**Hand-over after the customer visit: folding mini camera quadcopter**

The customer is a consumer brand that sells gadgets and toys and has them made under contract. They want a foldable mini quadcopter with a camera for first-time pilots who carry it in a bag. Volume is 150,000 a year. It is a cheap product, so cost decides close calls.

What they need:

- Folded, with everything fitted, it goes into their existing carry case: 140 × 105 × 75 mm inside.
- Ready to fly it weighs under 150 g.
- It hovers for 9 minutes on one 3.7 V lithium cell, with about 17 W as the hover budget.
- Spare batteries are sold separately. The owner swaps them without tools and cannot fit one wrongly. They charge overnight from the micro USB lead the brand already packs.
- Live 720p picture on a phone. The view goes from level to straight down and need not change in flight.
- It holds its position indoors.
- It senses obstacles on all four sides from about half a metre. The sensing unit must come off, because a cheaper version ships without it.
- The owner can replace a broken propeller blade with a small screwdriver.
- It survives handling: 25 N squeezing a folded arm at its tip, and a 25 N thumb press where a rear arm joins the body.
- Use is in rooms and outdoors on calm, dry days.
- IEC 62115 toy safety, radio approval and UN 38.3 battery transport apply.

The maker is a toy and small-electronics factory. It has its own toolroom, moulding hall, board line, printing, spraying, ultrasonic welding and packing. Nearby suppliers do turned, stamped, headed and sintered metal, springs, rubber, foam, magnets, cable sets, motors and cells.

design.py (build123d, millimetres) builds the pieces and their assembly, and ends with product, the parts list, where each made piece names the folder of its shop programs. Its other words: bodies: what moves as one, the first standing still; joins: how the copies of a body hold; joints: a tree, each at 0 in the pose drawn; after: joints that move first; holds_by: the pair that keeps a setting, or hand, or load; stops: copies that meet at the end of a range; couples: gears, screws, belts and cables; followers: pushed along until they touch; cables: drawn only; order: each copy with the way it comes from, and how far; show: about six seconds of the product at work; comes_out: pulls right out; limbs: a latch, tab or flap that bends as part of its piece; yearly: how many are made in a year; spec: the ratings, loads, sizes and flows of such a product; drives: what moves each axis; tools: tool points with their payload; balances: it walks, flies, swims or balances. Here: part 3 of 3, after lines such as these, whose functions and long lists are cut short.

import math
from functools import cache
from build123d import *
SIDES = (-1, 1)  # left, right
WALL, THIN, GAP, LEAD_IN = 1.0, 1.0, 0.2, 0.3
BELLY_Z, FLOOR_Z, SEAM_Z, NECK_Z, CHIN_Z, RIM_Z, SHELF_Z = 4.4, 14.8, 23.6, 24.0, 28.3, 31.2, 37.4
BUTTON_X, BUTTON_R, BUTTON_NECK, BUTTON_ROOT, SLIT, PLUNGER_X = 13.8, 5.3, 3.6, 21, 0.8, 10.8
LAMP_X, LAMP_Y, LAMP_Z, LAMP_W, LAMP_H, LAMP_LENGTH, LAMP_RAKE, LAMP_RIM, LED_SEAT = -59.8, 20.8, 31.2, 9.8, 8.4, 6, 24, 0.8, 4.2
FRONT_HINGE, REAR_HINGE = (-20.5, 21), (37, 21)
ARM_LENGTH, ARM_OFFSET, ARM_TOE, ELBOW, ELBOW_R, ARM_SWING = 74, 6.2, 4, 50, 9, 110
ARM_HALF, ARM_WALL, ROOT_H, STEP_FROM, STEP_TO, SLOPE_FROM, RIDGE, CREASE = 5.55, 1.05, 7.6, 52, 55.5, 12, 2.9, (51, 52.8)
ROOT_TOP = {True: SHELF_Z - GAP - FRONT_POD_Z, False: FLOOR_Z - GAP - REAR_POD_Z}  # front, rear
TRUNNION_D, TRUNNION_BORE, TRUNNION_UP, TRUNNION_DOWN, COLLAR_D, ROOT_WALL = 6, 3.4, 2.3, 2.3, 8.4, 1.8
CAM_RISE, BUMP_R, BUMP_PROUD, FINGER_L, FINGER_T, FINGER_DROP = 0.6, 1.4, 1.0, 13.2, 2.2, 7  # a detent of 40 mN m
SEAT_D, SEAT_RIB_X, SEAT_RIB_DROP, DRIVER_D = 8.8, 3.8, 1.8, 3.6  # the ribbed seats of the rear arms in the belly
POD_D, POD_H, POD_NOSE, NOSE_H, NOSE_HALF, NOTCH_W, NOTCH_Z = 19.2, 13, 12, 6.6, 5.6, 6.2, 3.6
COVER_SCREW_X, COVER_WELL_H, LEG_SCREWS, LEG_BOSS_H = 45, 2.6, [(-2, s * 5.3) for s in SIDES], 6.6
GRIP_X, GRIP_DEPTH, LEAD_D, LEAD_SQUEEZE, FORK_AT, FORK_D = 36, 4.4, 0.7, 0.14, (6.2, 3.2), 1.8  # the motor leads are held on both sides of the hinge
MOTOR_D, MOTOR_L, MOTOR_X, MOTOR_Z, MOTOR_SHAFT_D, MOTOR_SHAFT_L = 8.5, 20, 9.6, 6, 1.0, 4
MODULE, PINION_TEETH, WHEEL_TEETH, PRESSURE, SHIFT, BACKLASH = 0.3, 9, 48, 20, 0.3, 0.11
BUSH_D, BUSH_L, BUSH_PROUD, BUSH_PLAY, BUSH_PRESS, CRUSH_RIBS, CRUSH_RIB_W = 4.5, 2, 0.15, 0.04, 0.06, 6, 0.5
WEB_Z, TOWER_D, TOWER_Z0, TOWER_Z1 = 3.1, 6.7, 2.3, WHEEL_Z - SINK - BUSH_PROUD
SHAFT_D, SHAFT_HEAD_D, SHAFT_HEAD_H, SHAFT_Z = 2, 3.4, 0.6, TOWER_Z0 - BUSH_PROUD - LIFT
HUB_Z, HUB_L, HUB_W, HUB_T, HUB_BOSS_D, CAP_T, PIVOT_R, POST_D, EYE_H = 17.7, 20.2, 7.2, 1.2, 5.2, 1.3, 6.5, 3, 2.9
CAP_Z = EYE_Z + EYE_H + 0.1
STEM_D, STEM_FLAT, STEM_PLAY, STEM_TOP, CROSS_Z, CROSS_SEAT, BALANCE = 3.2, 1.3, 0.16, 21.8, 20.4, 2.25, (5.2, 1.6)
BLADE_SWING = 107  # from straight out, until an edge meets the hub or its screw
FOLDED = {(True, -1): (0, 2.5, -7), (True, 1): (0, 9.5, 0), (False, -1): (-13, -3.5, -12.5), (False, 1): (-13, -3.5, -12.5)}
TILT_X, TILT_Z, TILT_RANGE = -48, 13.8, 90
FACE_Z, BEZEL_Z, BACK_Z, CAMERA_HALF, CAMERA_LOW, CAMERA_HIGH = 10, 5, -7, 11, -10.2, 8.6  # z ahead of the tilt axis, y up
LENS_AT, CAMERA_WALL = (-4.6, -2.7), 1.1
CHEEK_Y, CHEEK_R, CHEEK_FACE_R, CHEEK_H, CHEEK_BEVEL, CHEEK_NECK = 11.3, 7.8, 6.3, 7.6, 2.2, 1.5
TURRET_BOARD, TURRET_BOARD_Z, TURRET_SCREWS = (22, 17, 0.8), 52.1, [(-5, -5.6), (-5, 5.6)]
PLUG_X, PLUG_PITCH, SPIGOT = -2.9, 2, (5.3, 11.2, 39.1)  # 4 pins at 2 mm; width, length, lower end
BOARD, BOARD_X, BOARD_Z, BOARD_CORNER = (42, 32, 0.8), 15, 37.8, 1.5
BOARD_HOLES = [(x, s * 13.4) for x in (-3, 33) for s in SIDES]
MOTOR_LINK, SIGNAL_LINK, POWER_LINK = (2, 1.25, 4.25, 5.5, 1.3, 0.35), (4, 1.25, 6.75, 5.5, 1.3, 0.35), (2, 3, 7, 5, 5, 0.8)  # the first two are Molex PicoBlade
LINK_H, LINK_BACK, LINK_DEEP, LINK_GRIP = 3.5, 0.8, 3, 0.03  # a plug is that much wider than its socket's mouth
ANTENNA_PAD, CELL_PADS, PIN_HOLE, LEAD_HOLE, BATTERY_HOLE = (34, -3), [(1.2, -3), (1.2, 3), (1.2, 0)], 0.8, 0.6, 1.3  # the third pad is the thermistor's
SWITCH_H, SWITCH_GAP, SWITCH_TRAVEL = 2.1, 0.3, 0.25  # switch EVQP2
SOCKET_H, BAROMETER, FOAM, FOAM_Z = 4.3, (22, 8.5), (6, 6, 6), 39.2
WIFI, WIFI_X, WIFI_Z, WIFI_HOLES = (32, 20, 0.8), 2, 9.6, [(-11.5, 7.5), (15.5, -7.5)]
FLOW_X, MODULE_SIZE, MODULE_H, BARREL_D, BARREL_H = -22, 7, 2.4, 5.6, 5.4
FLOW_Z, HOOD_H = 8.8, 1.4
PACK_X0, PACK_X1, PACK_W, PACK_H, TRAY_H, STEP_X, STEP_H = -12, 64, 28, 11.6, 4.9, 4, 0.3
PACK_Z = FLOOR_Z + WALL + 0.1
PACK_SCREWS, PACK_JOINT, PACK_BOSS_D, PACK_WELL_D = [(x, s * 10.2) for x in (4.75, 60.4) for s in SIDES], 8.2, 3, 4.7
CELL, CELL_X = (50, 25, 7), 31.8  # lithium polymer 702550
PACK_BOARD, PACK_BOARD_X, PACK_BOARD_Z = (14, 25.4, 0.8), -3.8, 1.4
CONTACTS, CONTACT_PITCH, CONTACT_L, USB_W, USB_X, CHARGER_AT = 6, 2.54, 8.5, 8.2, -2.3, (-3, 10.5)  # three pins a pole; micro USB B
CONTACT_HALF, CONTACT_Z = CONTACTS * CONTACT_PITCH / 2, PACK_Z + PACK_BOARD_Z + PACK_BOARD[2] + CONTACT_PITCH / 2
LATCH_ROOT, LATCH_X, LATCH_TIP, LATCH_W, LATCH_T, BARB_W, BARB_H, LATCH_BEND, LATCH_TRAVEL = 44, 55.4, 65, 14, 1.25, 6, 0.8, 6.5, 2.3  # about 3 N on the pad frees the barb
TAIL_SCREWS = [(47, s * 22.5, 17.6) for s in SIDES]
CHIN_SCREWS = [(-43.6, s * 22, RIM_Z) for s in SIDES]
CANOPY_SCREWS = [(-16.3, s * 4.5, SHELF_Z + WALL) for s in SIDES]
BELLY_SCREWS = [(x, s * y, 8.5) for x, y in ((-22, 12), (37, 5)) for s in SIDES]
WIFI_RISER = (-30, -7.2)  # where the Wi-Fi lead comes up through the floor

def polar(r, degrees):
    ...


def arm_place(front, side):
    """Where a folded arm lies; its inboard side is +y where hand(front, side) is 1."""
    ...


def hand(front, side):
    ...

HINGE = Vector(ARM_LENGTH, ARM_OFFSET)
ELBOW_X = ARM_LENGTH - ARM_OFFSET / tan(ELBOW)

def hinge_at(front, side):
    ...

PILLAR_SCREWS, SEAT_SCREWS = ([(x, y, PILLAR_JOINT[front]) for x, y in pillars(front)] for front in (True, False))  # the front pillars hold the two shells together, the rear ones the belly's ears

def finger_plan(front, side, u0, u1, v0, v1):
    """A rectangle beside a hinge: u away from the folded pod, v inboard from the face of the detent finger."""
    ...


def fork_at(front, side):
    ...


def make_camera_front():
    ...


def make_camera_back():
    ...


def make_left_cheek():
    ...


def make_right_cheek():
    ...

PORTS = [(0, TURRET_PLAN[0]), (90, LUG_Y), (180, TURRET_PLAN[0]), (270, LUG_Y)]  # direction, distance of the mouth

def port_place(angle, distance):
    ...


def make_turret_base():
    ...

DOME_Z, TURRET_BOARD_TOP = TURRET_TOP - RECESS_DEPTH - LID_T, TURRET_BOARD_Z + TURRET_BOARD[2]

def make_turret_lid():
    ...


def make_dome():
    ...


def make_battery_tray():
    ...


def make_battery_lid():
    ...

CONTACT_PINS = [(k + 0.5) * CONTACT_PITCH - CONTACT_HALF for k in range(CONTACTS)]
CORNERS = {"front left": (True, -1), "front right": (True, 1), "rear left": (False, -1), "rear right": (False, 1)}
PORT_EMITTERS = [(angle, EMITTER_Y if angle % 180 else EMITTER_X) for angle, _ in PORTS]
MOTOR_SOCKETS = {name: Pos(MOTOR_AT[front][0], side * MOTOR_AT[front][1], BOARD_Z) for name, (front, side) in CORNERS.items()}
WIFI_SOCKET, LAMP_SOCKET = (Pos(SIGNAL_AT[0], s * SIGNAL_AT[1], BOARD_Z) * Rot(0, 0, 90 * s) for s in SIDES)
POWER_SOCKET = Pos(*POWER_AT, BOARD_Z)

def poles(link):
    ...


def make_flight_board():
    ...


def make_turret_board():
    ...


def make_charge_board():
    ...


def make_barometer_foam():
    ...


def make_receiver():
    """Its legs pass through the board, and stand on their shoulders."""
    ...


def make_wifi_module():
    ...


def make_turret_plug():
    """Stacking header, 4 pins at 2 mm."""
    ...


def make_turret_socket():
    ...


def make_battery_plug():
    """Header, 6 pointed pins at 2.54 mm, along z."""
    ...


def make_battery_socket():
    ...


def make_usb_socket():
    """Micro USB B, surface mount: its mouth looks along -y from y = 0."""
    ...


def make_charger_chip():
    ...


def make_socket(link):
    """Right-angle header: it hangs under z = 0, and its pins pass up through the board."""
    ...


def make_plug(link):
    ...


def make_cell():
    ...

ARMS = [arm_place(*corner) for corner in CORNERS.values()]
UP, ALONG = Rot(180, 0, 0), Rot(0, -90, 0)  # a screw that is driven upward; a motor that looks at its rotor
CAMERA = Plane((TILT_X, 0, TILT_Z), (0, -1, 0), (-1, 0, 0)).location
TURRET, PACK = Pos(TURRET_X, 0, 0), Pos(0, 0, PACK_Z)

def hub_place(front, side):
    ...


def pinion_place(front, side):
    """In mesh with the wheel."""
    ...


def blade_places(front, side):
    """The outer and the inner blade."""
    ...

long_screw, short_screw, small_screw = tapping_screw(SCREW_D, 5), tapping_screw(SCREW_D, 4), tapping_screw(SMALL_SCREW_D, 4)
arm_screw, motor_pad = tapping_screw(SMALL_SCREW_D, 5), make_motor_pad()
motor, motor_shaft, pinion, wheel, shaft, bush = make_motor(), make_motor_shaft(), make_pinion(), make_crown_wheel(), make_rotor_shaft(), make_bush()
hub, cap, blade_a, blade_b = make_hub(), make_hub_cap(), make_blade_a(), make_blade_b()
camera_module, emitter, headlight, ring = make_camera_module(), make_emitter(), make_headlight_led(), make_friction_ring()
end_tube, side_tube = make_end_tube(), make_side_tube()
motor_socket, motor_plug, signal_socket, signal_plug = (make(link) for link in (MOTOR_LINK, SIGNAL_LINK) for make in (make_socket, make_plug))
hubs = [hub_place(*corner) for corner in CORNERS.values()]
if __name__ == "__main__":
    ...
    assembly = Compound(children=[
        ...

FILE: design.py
        *[place * Pos(MOTOR_X, 0, MOTOR_Z) * ALONG * motor for place in ARMS],  # Motor
        *[place * Pos(MOTOR_X, 0, MOTOR_Z) * ALONG * motor_shaft for place in ARMS],  # Motor shaft
        *[pinion_place(*corner) * pinion for corner in CORNERS.values()],  # Pinion
        *[place * Pos(0, 0, z) * bush for place in ARMS for z in (TOWER_Z0 - BUSH_PROUD, TOWER_Z1 + BUSH_PROUD - BUSH_L)],  # Bush
        *[place * Pos(0, 0, SHAFT_Z) * shaft for place in ARMS],  # Rotor shaft
        *[place * wheel for place in hubs],  # Crown wheel
        *[place * Pos(0, 0, HUB_Z) * hub for place in hubs],  # Hub
        *[place * Pos(0, 0, CAP_Z) * cap for place in hubs],  # Hub cap
        *[place * Pos(0, s * PIVOT_R, HUB_Z) * UP * small_screw for place in hubs for s in SIDES],  # Hub screw
        *[place * Pos(-CROSS_SEAT, 0, CROSS_Z) * ALONG * arm_screw for place in hubs],  # Propeller screw
        *[place * blade_a for corner in CORNERS.values() if hand(*corner) > 0 for place in blade_places(*corner)],  # Blade A
        *[place * blade_b for corner in CORNERS.values() if hand(*corner) < 0 for place in blade_places(*corner)],  # Blade B
        CAMERA * make_camera_front(),  # Camera front-1
        CAMERA * make_camera_back(),  # Camera back-1
        CAMERA * Pos(*LENS_AT, BEZEL_Z - CAMERA_WALL) * camera_module,  # Camera module-1
        Pos(FLOW_X, 0, FLOW_Z) * UP * camera_module,  # Camera module-2
        Plane((TILT_X, -CHEEK_Y, TILT_Z), (1, 0, 0), (0, -1, 0)).location * make_left_cheek(),  # Left cheek-1
        Plane((TILT_X, CHEEK_Y, TILT_Z), (-1, 0, 0), (0, 1, 0)).location * make_right_cheek(),  # Right cheek-1
        *[Pos(TILT_X, s * (CHEEK_Y + 0.7), TILT_Z) * Rot(90, 0, 0) * ring for s in SIDES],  # Friction ring
        TURRET * make_turret_base(),  # Turret base-1
        TURRET * make_turret_lid(),  # Turret lid-1
        TURRET * Pos(0, 0, DOME_Z) * make_dome(),  # Dome-1
        TURRET * Pos(0, 0, TURRET_BOARD_Z) * make_turret_board(),  # Turret board-1
        *[TURRET * port_place(*spot) * emitter for spot in PORT_EMITTERS],  # Emitter
        *[TURRET * port_place(*spot) * end_tube for spot in PORTS[::2]],  # End tube
        *[TURRET * port_place(*spot) * side_tube for spot in PORTS[1::2]],  # Side tube
        TURRET * Pos(0, 0, TURRET_BOARD_TOP) * make_receiver(),  # Receiver-1
        Pos(PLUG_X, 0, 0) * make_turret_plug(),  # Turret plug-1
        *[TURRET * Pos(x, y, TURRET_BOARD_Z - WALL) * UP * long_screw for x, y in TURRET_SCREWS],  # Turret screw
        Pos(BOARD_X, 0, BOARD_Z) * make_flight_board(),  # Flight board-1
        Pos(PLUG_X, 0, BOARD_Z + BOARD[2]) * make_turret_socket(),  # Turret socket-1
        *[place * motor_socket for place in MOTOR_SOCKETS.values()],  # Motor socket
        *[place * motor_plug for place in MOTOR_SOCKETS.values()],  # Motor plug
        *[place * signal_socket for place in (WIFI_SOCKET, LAMP_SOCKET)],  # Signal socket
        *[place * signal_plug for place in (WIFI_SOCKET, LAMP_SOCKET)],  # Signal plug
        POWER_SOCKET * make_socket(POWER_LINK),  # Power socket-1
        POWER_SOCKET * make_plug(POWER_LINK),  # Power plug-1
        Pos(*BAROMETER, FOAM_Z) * make_barometer_foam(),  # Barometer foam-1
        *[Pos(x, y, BOARD_Z) * UP * short_screw for x, y in BOARD_HOLES],  # Board screw
        Pos(WIFI_X, 0, WIFI_Z) * make_wifi_module(),  # Wi-Fi module-1
        *[Pos(x, y, WIFI_Z + WIFI[2]) * short_screw for x, y in WIFI_HOLES],  # Wi-Fi screw
        Pos(PACK_X0 - 1.1, 0, CONTACT_Z) * Rot(0, 90, 0) * make_battery_plug(),  # Battery plug-1
        PACK * make_battery_tray(),  # Battery tray-1
        PACK * make_battery_lid(),  # Battery lid-1
        PACK * Pos(PACK_BOARD_X, 0, PACK_BOARD_Z) * make_charge_board(),  # Charge board-1
        Pos(PACK_X0 + 0.1, 0, CONTACT_Z) * Rot(0, 90, 0) * make_battery_socket(),  # Battery socket-1
        PACK * Pos(USB_X, 0.3 - PACK_W / 2, PACK_BOARD_Z + PACK_BOARD[2]) * make_usb_socket(),  # USB socket-1
        PACK * Pos(*CHARGER_AT, PACK_BOARD_Z + PACK_BOARD[2]) * make_charger_chip(),  # Charger chip-1
        PACK * Pos(CELL_X, 0, THIN) * make_cell(),  # Cell-1
        *[PACK * Pos(x, y, PACK_JOINT + THIN) * arm_screw for x, y in PACK_SCREWS],  # Battery screw
        *[Pos(x, y, z - WALL) * UP * long_screw for x, y, z in PILLAR_SCREWS + TAIL_SCREWS],  # Shell screw
        *[Pos(x, y, z - WALL) * UP * long_screw for x, y, z in CANOPY_SCREWS + CHIN_SCREWS],  # Canopy screw
        *[Pos(x, y, z - WALL) * UP * long_screw for x, y, z in BELLY_SCREWS + SEAT_SCREWS],  # Belly screw
    ])


# ---------------------------------------------------------------- wiring

def run(d, colour, points, start, end):
    """A cable through (body, point) pairs that leaves along start and arrives along end."""
    spots = [Vector(point) for _, point in points]
    ways = [Vector(start), *((b - a) / (b - a).length ** 2 + (c - b) / (c - b).length ** 2 for a, b, c in zip(spots, spots[1:], spots[2:])), Vector(end)]
    return {"d": d, "finish": f"{colour} plastic", "through": [[body, list(spot), list(way.normalized())] for (body, _), spot, way in zip(points, spots, ways)]}


def on(body, *points):
    return [(body, point) for point in points]


def plug_end(link, place, pole):
    """Where a lead leaves its plug."""
    return (place * Pos(LINK_BACK - link[3] - link[4], poles(link)[pole], -LINK_H / 2)).position


def motor_lead(name, pole):
    """From the motor's end cap along the beam, up through the trunnion, and on to its plug. The crimped ends are clicked into the plug once they are through the trunnion."""
    front, side = CORNERS[name]
    place, way, t, root = arm_place(front, side), hand(front, side), 2 * pole - 1, ROOT_TOP[front]
    bore, back = HINGE + polar(0.45 * t, ELBOW + 90), polar(1, ELBOW + 180)
    local = [(MOTOR_X + MOTOR_L, 1.5 * t, MOTOR_Z), (GRIP_X - 1.5, 2.3 * t, root - GRIP_DEPTH), (GRIP_X + 1.5, 2.6 * t, root - GRIP_DEPTH), (COVER_SCREW_X, 3.3 * t, root - GRIP_DEPTH + 0.4), (55, 1.4 * t, root - 4.6), (ELBOW_X - 5, 0.45 * t, root - 4.8),
             bore + back * 6 + Vector(0, 0, root - 5), bore + back * 3 + Vector(0, 0, root - 5), bore + back * 0.85 + Vector(0, 0, root - 4.1), bore + Vector(0, 0, root - 2), bore + Vector(0, 0, root + 1.4)]
    inside = [(place * Pos(p.X, way * p.Y, p.Z)).position for p in map(Vector, local)]
    (x, y, _), k = tuple(inside[-1]), 0.9 * pole
    fork, end = fork_at(front, side) + Vector(0, side * t * LEAD_D / 2.2, 2.4), plug_end(MOTOR_LINK, MOTOR_SOCKETS[name], pole if side > 0 else 1 - pole)
    if front:
        rest = [(x + 0.8, y - side * 0.5, 40), (fork.X - 3, fork.Y + side * (0.6 + t * 0.1), 41), fork, (fork.X + 2.4 + k, fork.Y - side * 1.1, 40.9), (-11 + k, side * 13, 40.8), (-11.4 + k, side * 9.4, 39.8),
                (-10.6 + k, side * (7 + k), 37.6), (-7.6 + k / 2, side * (7.4 + 1.2 * k), 36.2), end]
    else:  # a loop beside the battery's cage lets the lower body lie 35 mm off while the plug goes in
        rest = [(x - 0.8, y - side * 0.5, 17.4), (fork.X + 3, fork.Y + side * (0.7 + t * 0.1), 18.4), fork, (25, side * 16.9, 19.4 - k), (14, side * 16.9, 20.2 - k), (8.2 - k, side * 16.9, 25.6), (12, side * (15 + k), 31 + k),
                (17.4, end.Y + side * 0.5, 34.6), end]
    colour = (("white", "black") if way > 0 else ("red", "blue"))[pole]
    return run(LEAD_D, colour, on(f"{name} arm", *inside) + on("frame", *rest), place.x_axis.direction, (1, 0, 0))


def lamp_lead(side, pole):
    core = 3 - pole if side > 0 else pole
    k, lane, end = pole * 0.7, 4.9 + 0.65 * core, plug_end(SIGNAL_LINK, LAMP_SOCKET, core)
    turn = [(-46.6 - k / 2, side * (19 - 3 * k), 31.4)] + ([(-45.6 - k, 11.5, 32.4), (-41, lane + 1, 33.2)] if side > 0 else [(-46.2 - k, -6, 32.6), (-42, lane - 1.8, 33.2)])
    return run(0.5, ("red", "black")[pole], on("frame", (LAMP_X + LAMP_LENGTH + 4.6, side * (LAMP_Y + 1.2 - 2.4 * pole), LAMP_Z), *turn, (-35, lane, 33.2), (-28, lane, 33.2), (-4, lane, 33.2),
                                                (3, lane - 1.6, 33.6), (end.X - 2.4, lane - 1.2, 35.2), end), (1, 0, 0), (0, 1, 0))


def battery_lead(pole):
    """Soldered across the tails of three pins; its loop lets the lower body lie 35 mm off."""
    y, end = CONTACT_PINS[1 + 3 * pole], plug_end(POWER_LINK, POWER_SOCKET, pole)
    return run(1.3, ("red", "black")[pole], on("frame", (PACK_X0 - 6.6, y, CONTACT_Z), (-26, y, 20), (-33, 0.8 * y, 27.4), (-26, end.Y, 35), (-14, end.Y, end.Z), end), (-1, 0, 0), (1, 0, 0))


# Rails: 3.7 V from the cell (12 A, protected at 10 A) through the battery contacts (three 4 A pins a pole) and the power plug (15 A) feeds the motors, the headlights and, through Q6,
# the Wi-Fi module: 4.5 A in hover, 9.2 A at most. 3.0 V, 60 mA from the flight board's regulator feeds controller, radio, gyro, barometer and, through the turret plug, the four emitters and the receiver.
# Motors 1 to 4 (26 AWG pairs through the trunnions, plugs of 2.5 A): low-side MOSFETs Q1 to Q4 with flyback diodes, and a shunt each. Held fast, a motor would take 8 A;
# the controller reads the shunts in every pulse, holds each motor to 2.2 A, and stops all four when one stays at that limit under half throttle for 0.2 s, which is a jam.
# Charging: 5 V from the micro USB socket feeds the charger chip on the pack's board. A resistor sets it to 250 mA; it holds 4.2 V, ends the charge when the current has fallen to a tenth, and stops while the thermistor reads above 45 degrees or below 0.
# Headlights: Q5, a pair each, one plug. Cameras: a flex each to the Wi-Fi module, whose four-core lead is plugged into the flight board. The button on the deck opens Q1 to Q6 and puts the craft to sleep.
WIFI_END = (plug_end(SIGNAL_LINK, WIFI_SOCKET, 1) + plug_end(SIGNAL_LINK, WIFI_SOCKET, 2)) / 2
cables = [
    *(motor_lead(name, pole) for name in CORNERS for pole in (0, 1)),
    *(lamp_lead(side, pole) for side in SIDES for pole in (0, 1)),
    *(battery_lead(pole) for pole in (0, 1)),
    run(1.2, "grey", on("frame", (WIFI_X - 10.5, -6.8, WIFI_Z + 1.8), (-16, -7.2, 12), (-25, -7.2, 12.6), (*WIFI_RISER, 17.6), (*WIFI_RISER, 27), (-24.5, -6.6, 32.4), (-10, -6, 32.7), (-2, -4, 32.8), (5.6, -3, 33.8), WIFI_END),
        (-1, 0, 0), (0, -1, 0)),
    run(0.3, "orange", on("camera", *((CAMERA * Pos(LENS_AT[0], y, z)).position for y, z in ((LENS_AT[1], BEZEL_Z - CAMERA_WALL - MODULE_H), (-0.8, -2.5), (0, -5.5), (0.1, -7.5), (1.4, -9.4))))
        + on("frame", (-38.7, 4.6, 20.7), (-37.6, 4.6, 21.8), (-36.5, 4.6, 20.7), (-36.5, 4.6, 15), (-35, 4.6, 13.3), (-26, 4.6, 13), (-16, 4.6, 12.6), (WIFI_X - 10, 4.6, WIFI_Z + 1.5)), (1, 0, 0), (1, 0, 0)),
    run(0.3, "orange", on("frame", (FLOW_X + MODULE_SIZE / 2, 0, FLOW_Z + 1.8), (WIFI_X - 15.5, 0, WIFI_Z + 1.4)), (1, 0, 0), (1, 0, 0)),
    *(run(d, colour, on("battery", (CELL_X - CELL[0] / 2, y, PACK_Z + 6.8), (x, y, PACK_Z + PACK_BOARD_Z + PACK_BOARD[2])), (-1, 0, 0), (0, 0, -1)) for d, colour, (x, y) in zip((1.2, 1.2, 0.6), ("red", "black", "yellow"), CELL_PADS)),
    run(0.6, "white", on("frame", (*ANTENNA_PAD, BOARD_Z), (36.8, -3, 35), (44, -3, 34.6), (50.6, -5.4, 34.6), (52.6, -13.6, 34.6)), (0, 0, -1), (0, -1, 0)),  # two 2.4 GHz quarter-wave aerials, each with a free end
    run(0.6, "white", on("frame", (WIFI_X + 16, 0, WIFI_Z + 0.4), (28, 0, 9), (38.8, 0, 9), (41.4, 2.6, 9), (41.4, 8.5, 9)), (1, 0, 0), (0, 1, 0)),
]

# ---------------------------------------------------------------- the product

DARK, BLACK, GREY = "#303032 plastic", "#1a1a1b plastic", "#48484a plastic"
RATIO = WHEEL_TEETH / PINION_TEETH
X, Z, DOWN = [1, 0, 0], [0, 0, 1], [0, 0, -1]
# At 3.7 V, less 0.05 ohm of switch, shunt and leads, motor and propeller meet at 2.1 A and 8500 rpm: 52 g a rotor, and 55 g at the limit of 2.2 A. Hover, 33 g, takes 1.4 A at 6750 rpm
MOTOR = "coreless motor 8520 with knurled shaft, 3.7 V, 17000 rpm/V, 0.45 ohm; loaded 2.1 A, 45000 rpm, 1.1 mN m"


def made(name, material="ABS", finish=DARK):
    return {name: {"folder": name.lower().replace(" ", "_"), "material": material, "finish": finish}}


def copies(name, *numbers):
    return [f"{name}-{n}" for n in numbers]


def put(names, way=None, travel=0):
    return {"put": [names] if isinstance(names, str) else names, **({"from": way, "travel": travel} if way else {})}


bodies, joins, joints, stops, couples, drives, limbs, followers, arm_groups = {"frame": []}, [], [], [], [], [], [], [], []
unfold, fling, spin = {}, {}, {}
for n, (name, (front, side)) in enumerate(CORNERS.items(), 1):
    place, way, at = arm_place(front, side), hand(front, side), hinge_at(front, side)
    beam, cover, shell = f"{name.capitalize()} arm-1", f"{'Front' if front else 'Rear'} arm cover-{1 + (side > 0)}", "Upper shell-1" if front else "Lower shell-1"
    bushes, screws, hub_screws = copies("Bush", 2 * n - 1, 2 * n), copies("Arm screw", 3 * n - 2, 3 * n - 1, 3 * n), copies("Hub screw", 2 * n - 1, 2 * n)
    screws += copies("Leg screw", 2 * n - 1, 2 * n) * front
    blades = copies("Blade A" if way > 0 else "Blade B", *((1, 2) if front else (3, 4)))
    cushion, can, spindle, small, large, axle, base, top, cross = (f"{piece}-{n}" for piece in ("Motor pad", "Motor", "Motor shaft", "Pinion", "Crown wheel", "Rotor shaft", "Hub", "Hub cap", "Propeller screw"))
    bodies |= {f"{name} arm": [beam, cover, cushion, can, *bushes, *screws], f"{name} motor": [spindle, small], f"{name} rotor": [axle, large, base, top, cross, *hub_screws]}
    joins += [[bushes[0], beam, "press"], [bushes[1], beam, "press"], [small, spindle, "press"], [large, axle, "press"]]
    joins.append([cushion, cover, "glue"])  # self-adhesive
    first = {} if front else {f"{name.replace('rear', 'front')} arm": ARM_SWING}  # a front leg stands in the rear arm's way
    joints.append({"name": f"{name} arm", "type": "hinge", "on": "frame", "moves": f"{name} arm", "at": list(at), "axis": [0, 0, way], "range": [0, ARM_SWING], "holds_by": [shell, beam], "after": first})  # the detent holds both ends; between them it only rubs
    stops += [{"joint": f"{name} arm", "at": angle, "between": [beam, shell]} for angle in (0, ARM_SWING)]
    unfold[f"{name} arm"] = ARM_SWING
    flung = {f"{name} {which} blade": FOLDED[front, side][0] + 90 * s - turn for which, s, turn in zip(("outer", "inner"), SIDES, FOLDED[front, side][1:])}
    for (joint, radial), blade, spot in zip(flung.items(), blades, blade_places(front, side)):  # a blade swings freely, and the spin holds it straight out
        bodies[joint] = [blade]
        joints.append({"name": joint, "type": "hinge", "on": f"{name} rotor", "moves": joint, "at": list(spot.position), "axis": [0, 0, way], "range": [radial - BLADE_SWING, radial + BLADE_SWING],
                       "after": {**first, f"{name} arm": ARM_SWING, **{other: out for other, out in flung.items() if other != joint}}, "holds_by": "load"})
    joints.append({"name": f"{name} rotor", "type": "hinge", "on": f"{name} arm", "moves": f"{name} rotor", "at": list(place.position), "axis": [0, 0, way], "after": {**first, f"{name} arm": ARM_SWING, **flung}})
    joints.append({"name": f"{name} motor", "type": "hinge", "on": f"{name} arm", "moves": f"{name} motor", "at": list((place * Pos(MOTOR_X, 0, MOTOR_Z)).position), "axis": list(place.x_axis.direction * way)})
    couples.append({"follows": f"{name} motor", "drive": f"{name} rotor", "ratio": -RATIO, "between": [small, large]})
    drives.append({"joint": f"{name} rotor", "by": [can, spindle], "rated": 0.0034, "peak": 0.0053, "speed": 51000})  # 0.56 mN m/A x 5.33 x 0.87 at 1.45 A and at 2.2 A, less 0.15 A idle; hover asks 3.2 mN m
    fling |= flung
    spin[f"{name} rotor"] = 1440
    (x0, y0, _), _, (x1, y1, _), _ = finger_plan(front, side, -2.2, FINGER_L, -BUMP_PROUD - 0.4, FINGER_T + 0.4)
    toward = -1 if front else 1
    limbs.append({"name": f"{name} detent", "of": shell, "box": [[x0, y0, at.Z - FINGER_DROP - 0.2], [x1, y1, at.Z + WALL + 0.2]], "at": [at.X + toward * FINGER_L, (y0 + y1) / 2, at.Z], "axis": [0, 0, toward * side], "range": [0, 3]})
    followers.append({"joint": f"{name} detent", "between": [f"{name} detent", beam], "toward": -1})
    arm_groups += [
        {"group": f"{name} drive", "steps": [put([can, spindle]), put(small, list(-place.x_axis.direction), 6)]},
        {"group": f"{name} propeller", "steps": [put(top), put(blades[0], DOWN, 12), put(blades[1], DOWN, 12), put(base, DOWN, 10), put(hub_screws, DOWN, 10)]},
        {"group": f"{name} cover", "steps": [put(cover), put(cushion, Z, 6)]},
        # The wheel is pressed down to the upper bush while a forked feeler of 0.1 lies between the shaft's head, which is backed up, and the lower bush; the feeler is then drawn out
        {"group": f"{name} arm", "steps": [put(beam), put(bushes[0], DOWN, 8), put(bushes[1], Z, 6), put(axle, DOWN, 25), put(f"@{name} drive", DOWN, 16), put(large, Z, 16), put(f"@{name} cover", DOWN, 10), put(screws, DOWN, 12),
                                           put(f"@{name} propeller", Z, 12), put(cross, list(-hub_place(front, side).x_axis.direction), 10)]}]

bodies |= {"camera": ["Camera front-1", "Camera back-1", "Camera module-1"], "battery": ["Battery tray-1", "Battery lid-1", "Charge board-1", "Battery socket-1", "USB socket-1", "Charger chip-1", "Cell-1", *copies("Battery screw", 1, 2, 3, 4)]}
LINKS = [(f"{kind} socket-{n}", f"{kind} plug-{n}") for kind, count in (("Motor", 4), ("Signal", 2), ("Power", 1)) for n in range(1, count + 1)]
LATCH_Z, BUTTON_BEND = PACK_H - LATCH_T / 2, round(math.degrees((SWITCH_GAP + SWITCH_TRAVEL) / (BUTTON_ROOT - PLUNGER_X)), 1)

product = {
    "name": "Folding camera quadcopter with obstacle turret",
    "yearly": 150000,
    "pieces": {
        **made("Upper shell", finish=GREY), **made("Lower shell"), **made("Belly cover"), **made("Canopy", finish="#e2e4da plastic"), **made("Light bar", "PC", "#f4f4f4 plastic"),
        **made("Front left arm"), **made("Front right arm"), **made("Rear left arm"), **made("Rear right arm"), **made("Front arm cover"), **made("Rear arm cover"),
        **made("Pinion", "acetal (POM)", "white plastic"), **made("Crown wheel", "acetal (POM)", BLACK), **made("Rotor shaft", "stainless steel 304", "stainless steel"), **made("Bush", "sintered bronze", "bronze"),
        **made("Hub", "acetal (POM)"), **made("Hub cap", finish=GREY), **made("Blade A", "PP", GREY), **made("Blade B", "PP", GREY),
        **made("Camera front", finish=BLACK), **made("Camera back", finish=BLACK), **made("Left cheek", finish=BLACK), **made("Right cheek", finish=BLACK),
        **made("Turret base"), **made("Turret lid", finish=GREY), **made("Dome", "PC", "#08080a plastic"), **made("End tube", finish=BLACK), **made("Side tube", finish=BLACK),
        **made("Battery tray"), **made("Battery lid"),
        **made("Flight board", "FR4", "green"), **made("Turret board", "FR4", "green"), **made("Charge board", "FR4", "green"), **made("Barometer foam", "foam", "black foam"), **made("Motor pad", "foam", "black foam"),
        "Motor": {"bought": MOTOR, "material": "steel", "finish": "nickel", "grams": 4.8},
        "Motor shaft": {"bought": MOTOR, "material": "steel", "finish": "steel", "grams": 0.14},
        "Cell": {"bought": "lithium polymer cell 702550, 3.7 V 800 mAh 15C, with 10 A protection circuit and its thermistor", "finish": "aluminium", "grams": 17},

        "Camera module": {"bought": "camera module 720p, 2.8 V, fixed focus, with flex", "finish": "#0c1214 plastic", "grams": 0.4},
        "Wi-Fi module": {"bought": "Wi-Fi video module 2.4 GHz, 3.7 V 0.9 W, two camera inputs", "material": "FR4", "finish": "#1c4f9c plastic", "grams": 2},
        "Headlight LED": {"bought": "LED 3", "finish": "clear"},
        "Emitter": {"bought": "LED 3 mm, 940 nm, 1.3 V 15 mA 0.02 W, legs bent", "finish": "#14141c plastic", "grams": 0.1},
        "Receiver": {"bought": "IR receiver 38 kHz, 3 V 0.002 W, 3 mm lens", "finish": "black plastic", "grams": 0.1},
        "Turret plug": {"bought": "stacking pin header 1 x 4, 2 mm", "finish": "gold", "grams": 0.2},
        "Turret socket": {"bought": "pin socket 1 x 4, 2 mm", "finish": "black plastic", "grams": 0.15},
        "Battery plug": {"bought": "battery contact header 1 x 6, 2.54 mm, 4 A a pin", "finish": "gold", "grams": 0.37},
        "Battery socket": {"bought": "battery contact socket 1 x 6, 2.54 mm, 4 A a pin, surface mount", "finish": "black plastic", "grams": 0.52},
        "USB socket": {"bought": "connector socket micro USB B, surface mount, 1 A", "material": "steel", "finish": "nickel", "grams": 0.3},
        "Charger chip": {"bought": "charger chip for one lithium cell, 4.2 V, with thermistor input", "finish": "black plastic", "grams": 0.01},
        "Motor socket": {"bought": "connector socket PicoBlade 53048, 2 poles, 1.25 mm, keyed, 2.5 A", "finish": "white plastic", "grams": 0.07},
        "Motor plug": {"bought": "connector plug PicoBlade 51021, 2 poles, 1.25 mm, keyed, 2.5 A on 26 AWG", "finish": "white plastic", "grams": 0.04},
        "Signal socket": {"bought": "connector socket PicoBlade 53048, 4 poles, 1.25 mm, keyed, 1 A", "finish": "white plastic", "grams": 0.12},
        "Signal plug": {"bought": "connector plug PicoBlade 51021, 4 poles, 1.25 mm, keyed, 1 A", "finish": "white plastic", "grams": 0.07},
        "Power socket": {"bought": "power connector socket for 1S packs, 2 poles, 3 mm, keyed, 15 A", "finish": "yellow plastic", "grams": 0.3},
        "Power plug": {"bought": "power connector plug for 1S packs, 2 poles, 3 mm, keyed, 15 A", "finish": "yellow plastic", "grams": 0.3},
        "Friction ring": {"bought": "ORING 4x1"},
        **{name: {"bought": "TAPPING 1.4x5", "finish": "blackened steel"} for name in ("Shell screw", "Canopy screw", "Belly screw", "Turret screw")},
        **{name: {"bought": "TAPPING 1.4x4"} for name in ("Board screw", "Wi-Fi screw")},
        **{name: {"bought": "TAPPING 1.2x5", "finish": "blackened steel"} for name in ("Arm screw", "Propeller screw", "Battery screw")},
        **{name: {"bought": "TAPPING 1.2x4", "finish": "blackened steel"} for name in ("Hub screw", "Leg screw")},
    },
    "bodies": bodies,
    "joins": joins + [
        *([lamp, "Light bar-1", "glue"] for lamp in copies("Headlight LED", 1, 2)),
        ["Camera front-1", "Camera back-1", "glue"], ["Camera module-1", "Camera front-1", "glue"], ["Camera module-2", "Belly cover-1", "glue"],
        ["Dome-1", "Turret lid-1", "glue"], ["Turret base-1", "Upper shell-1", "snap"],  # the barb is ramped: a pull of about 6 N takes the turret off
        *([tube, "Turret base-1", "glue"] for tube in copies("End tube", 1, 2) + copies("Side tube", 1, 2)),
        *(join for socket, plug in LINKS for join in ([socket, "Flight board-1", "solder"], [plug, socket, "press"])),  # the plugs hold by friction
        *([part, "Turret board-1", "solder"] for part in [*copies("Emitter", 1, 2, 3, 4), "Receiver-1", "Turret plug-1"]),
        ["Turret socket-1", "Flight board-1", "solder"], *([part, "Charge board-1", "solder"] for part in ("Battery socket-1", "USB socket-1", "Charger chip-1")), ["Battery plug-1", "Lower shell-1", "glue"],
        ["Barometer foam-1", "Upper shell-1", "glue"], ["Cell-1", "Battery tray-1", "glue"]],  # both are held by double-sided tape
    "joints": joints + [
        {"name": "camera tilt", "type": "hinge", "on": "frame", "moves": "camera", "at": [TILT_X, 0, TILT_Z], "axis": [0, -1, 0], "range": [0, TILT_RANGE], "holds_by": ["Friction ring-1", "Camera back-1"]},  # both rings brake it
        {"name": "battery", "type": "slide", "on": "frame", "moves": "battery", "at": [PACK_X1, 0, PACK_Z], "axis": X, "range": [0, PACK_X1 - PACK_X0], "comes_out": True, "after": {"battery latch": LATCH_BEND}, "holds_by": ["Battery lid-1", "Upper shell-1"]}],
    "stops": stops + [*({"joint": "camera tilt", "at": angle, "between": ["Camera back-1", cheek]} for angle in (0, TILT_RANGE) for cheek in ("Left cheek-1", "Right cheek-1")), {"joint": "battery", "at": 0, "between": ["Battery tray-1", "Lower shell-1"]}],
    "couples": couples,
    "limbs": limbs + [
        {"name": "battery latch", "of": "Battery lid-1", "box": [[LATCH_ROOT, -LATCH_W / 2 - 0.4, PACK_H - LATCH_T - 0.2], [LATCH_TIP + 0.4, LATCH_W / 2 + 0.4, PACK_H + 3]], "at": [LATCH_ROOT, 0, PACK_Z + LATCH_Z], "axis": [0, 1, 0], "range": [0, LATCH_BEND]},
        {"name": "power button", "of": "Upper shell-1", "box": [[BUTTON_X - BUTTON_R, -BUTTON_R, BOARD_Z + 3], [BUTTON_ROOT, BUTTON_R, 48]], "at": [BUTTON_ROOT, 0, 46.3], "axis": [0, -1, 0], "range": [0, BUTTON_BEND]}],
    "followers": followers,
    "drives": drives,
    "tools": [{"on": "Camera front-1", "at": list((CAMERA * Pos(*LENS_AT, FACE_Z)).position), "payload_kg": 0}],
    "balances": True,
    "cables": cables,
    "order": [
        *arm_groups,
        {"group": "flight board", "steps": [put("Flight board-1"), put("Turret socket-1", Z, 6), put([socket for socket, _ in LINKS], DOWN, 6)]},
        {"group": "lights", "steps": [put("Light bar-1"), put(copies("Headlight LED", 1, 2), X, 8)]},
        {"group": "nose", "steps": [put("Canopy-1"), put("@lights", DOWN, 10)]},
        {"group": "camera", "steps": [put("Camera front-1"), put("Camera module-1", X, 12), put("Camera back-1", X, 6), put("Friction ring-1", [0, -1, 0], 6), put("Friction ring-2", [0, 1, 0], 6),
                                      put("Left cheek-1", [0, -1, 0], 8), put("Right cheek-1", [0, 1, 0], 8)]},
        {"group": "belly", "steps": [put("Belly cover-1"), put("Camera module-2", Z, 14), put("Wi-Fi module-1", Z, 8), put(copies("Wi-Fi screw", 1, 2), Z, 10), put("@camera", Z, 12)]},
        {"group": "lower body", "steps": [put("Lower shell-1"), {"put": ["Battery plug-1"], "path": [[0, 0, 4], [-6, 0, 0], [0, 0, 20]]}, put("@rear left arm", DOWN, 30), put("@rear right arm", DOWN, 30),
                                          put("@belly", DOWN, 25), put(copies("Belly screw", 1, 2, 3, 4, 5, 6), DOWN, 14)]},
        {"group": "sensor board", "steps": [put("Turret board-1"), put("Turret plug-1", DOWN, 4), put([*copies("Emitter", 1, 2, 3, 4), "Receiver-1"], Z, 4)]},
        {"group": "turret top", "steps": [put("Turret lid-1"), put("Dome-1", Z, 6)]},
        {"group": "turret", "steps": [put("Turret base-1"), put("@sensor board", Z, 22),
                                      *(put(f"{'Side' if angle % 180 else 'End'} tube-{1 + angle // 180}", list(polar(1, angle)), 12) for angle, _ in PORTS), put("@turret top", Z, 16), put(copies("Turret screw", 1, 2), DOWN, 15)]},
        {"group": "charger", "steps": [put("Charge board-1"), put(["Battery socket-1", "USB socket-1", "Charger chip-1"], Z, 3)]},
        {"group": "battery", "steps": [put("Battery tray-1"), put(["@charger"], Z, 6), put("Cell-1", Z, 6), put("Battery lid-1", Z, 10), put(copies("Battery screw", 1, 2, 3, 4), Z, 10)]},
        put("Upper shell-1"), put("Barometer foam-1", DOWN, 24), put("@flight board", DOWN, 28), put(copies("Board screw", 1, 2, 3, 4), DOWN, 28),
        *({"put": [f"@front {which} arm"], "path": [[0, 0, -TRUNNION_UP - 0.4], [0, s * 30, 0]]} for which, s in zip(("left", "right"), SIDES)),
        put("@nose", Z, 25), put(copies("Canopy screw", 1, 2), DOWN, 28),
        # The upper shell lies on its back, and the lower body beside it on its leads, while the plugs go in
        *({"put": [plug], "path": [list(place.x_axis.direction * -(LINK_DEEP + 0.5)), [0, 0, -20]]} for (_, plug), place in zip(LINKS, [*MOTOR_SOCKETS.values(), WIFI_SOCKET, LAMP_SOCKET, POWER_SOCKET])),
        put("@lower body", DOWN, 35), put(copies("Shell screw", 1, 2, 3, 4) + copies("Canopy screw", 3, 4), DOWN, 35),
        put("@turret", Z, 15), put("@battery", X, 80)],
    "show": [
        {"move": {joint: angle for joint, angle in unfold.items() if "front" in joint}, "seconds": 0.9},
        {"move": {joint: angle for joint, angle in unfold.items() if "rear" in joint}, "seconds": 0.9},
        {"light": True, "seconds": 0.3}, {"move": fling, "seconds": 0.7}, {"move": spin, "seconds": 2, "steady": True},
        {"move": {**{joint: 2 * turns for joint, turns in spin.items()}, "camera tilt": TILT_RANGE}, "seconds": 2, "steady": True}],
    "spec": {"grams": 132, "size": [127, None, 68], "volts": 3.7, "watts": 17, "run_hours": 0.15,
             "loads": [{"on": f"{name} left arm-1", "newtons": 25, "way": [0, 1, 0], "at": list((place * Pos(0, s * POD_D / 2, NOSE_H)).position)}  # a hand squeezes the folded arms against their stops
                       for name, place, s in (("Front", ARMS[0], 1), ("Rear", ARMS[2], -1))]
             + [{"on": "Belly cover-1", "newtons": 25, "way": DOWN, "at": [REAR_HINGE[0], -REAR_HINGE[1] - SEAT_D / 2 + 0.6, FLOOR_Z - 2 * GAP - ROOT_H]}]},  # a thumb on a rear arm's root presses it into its seat
}
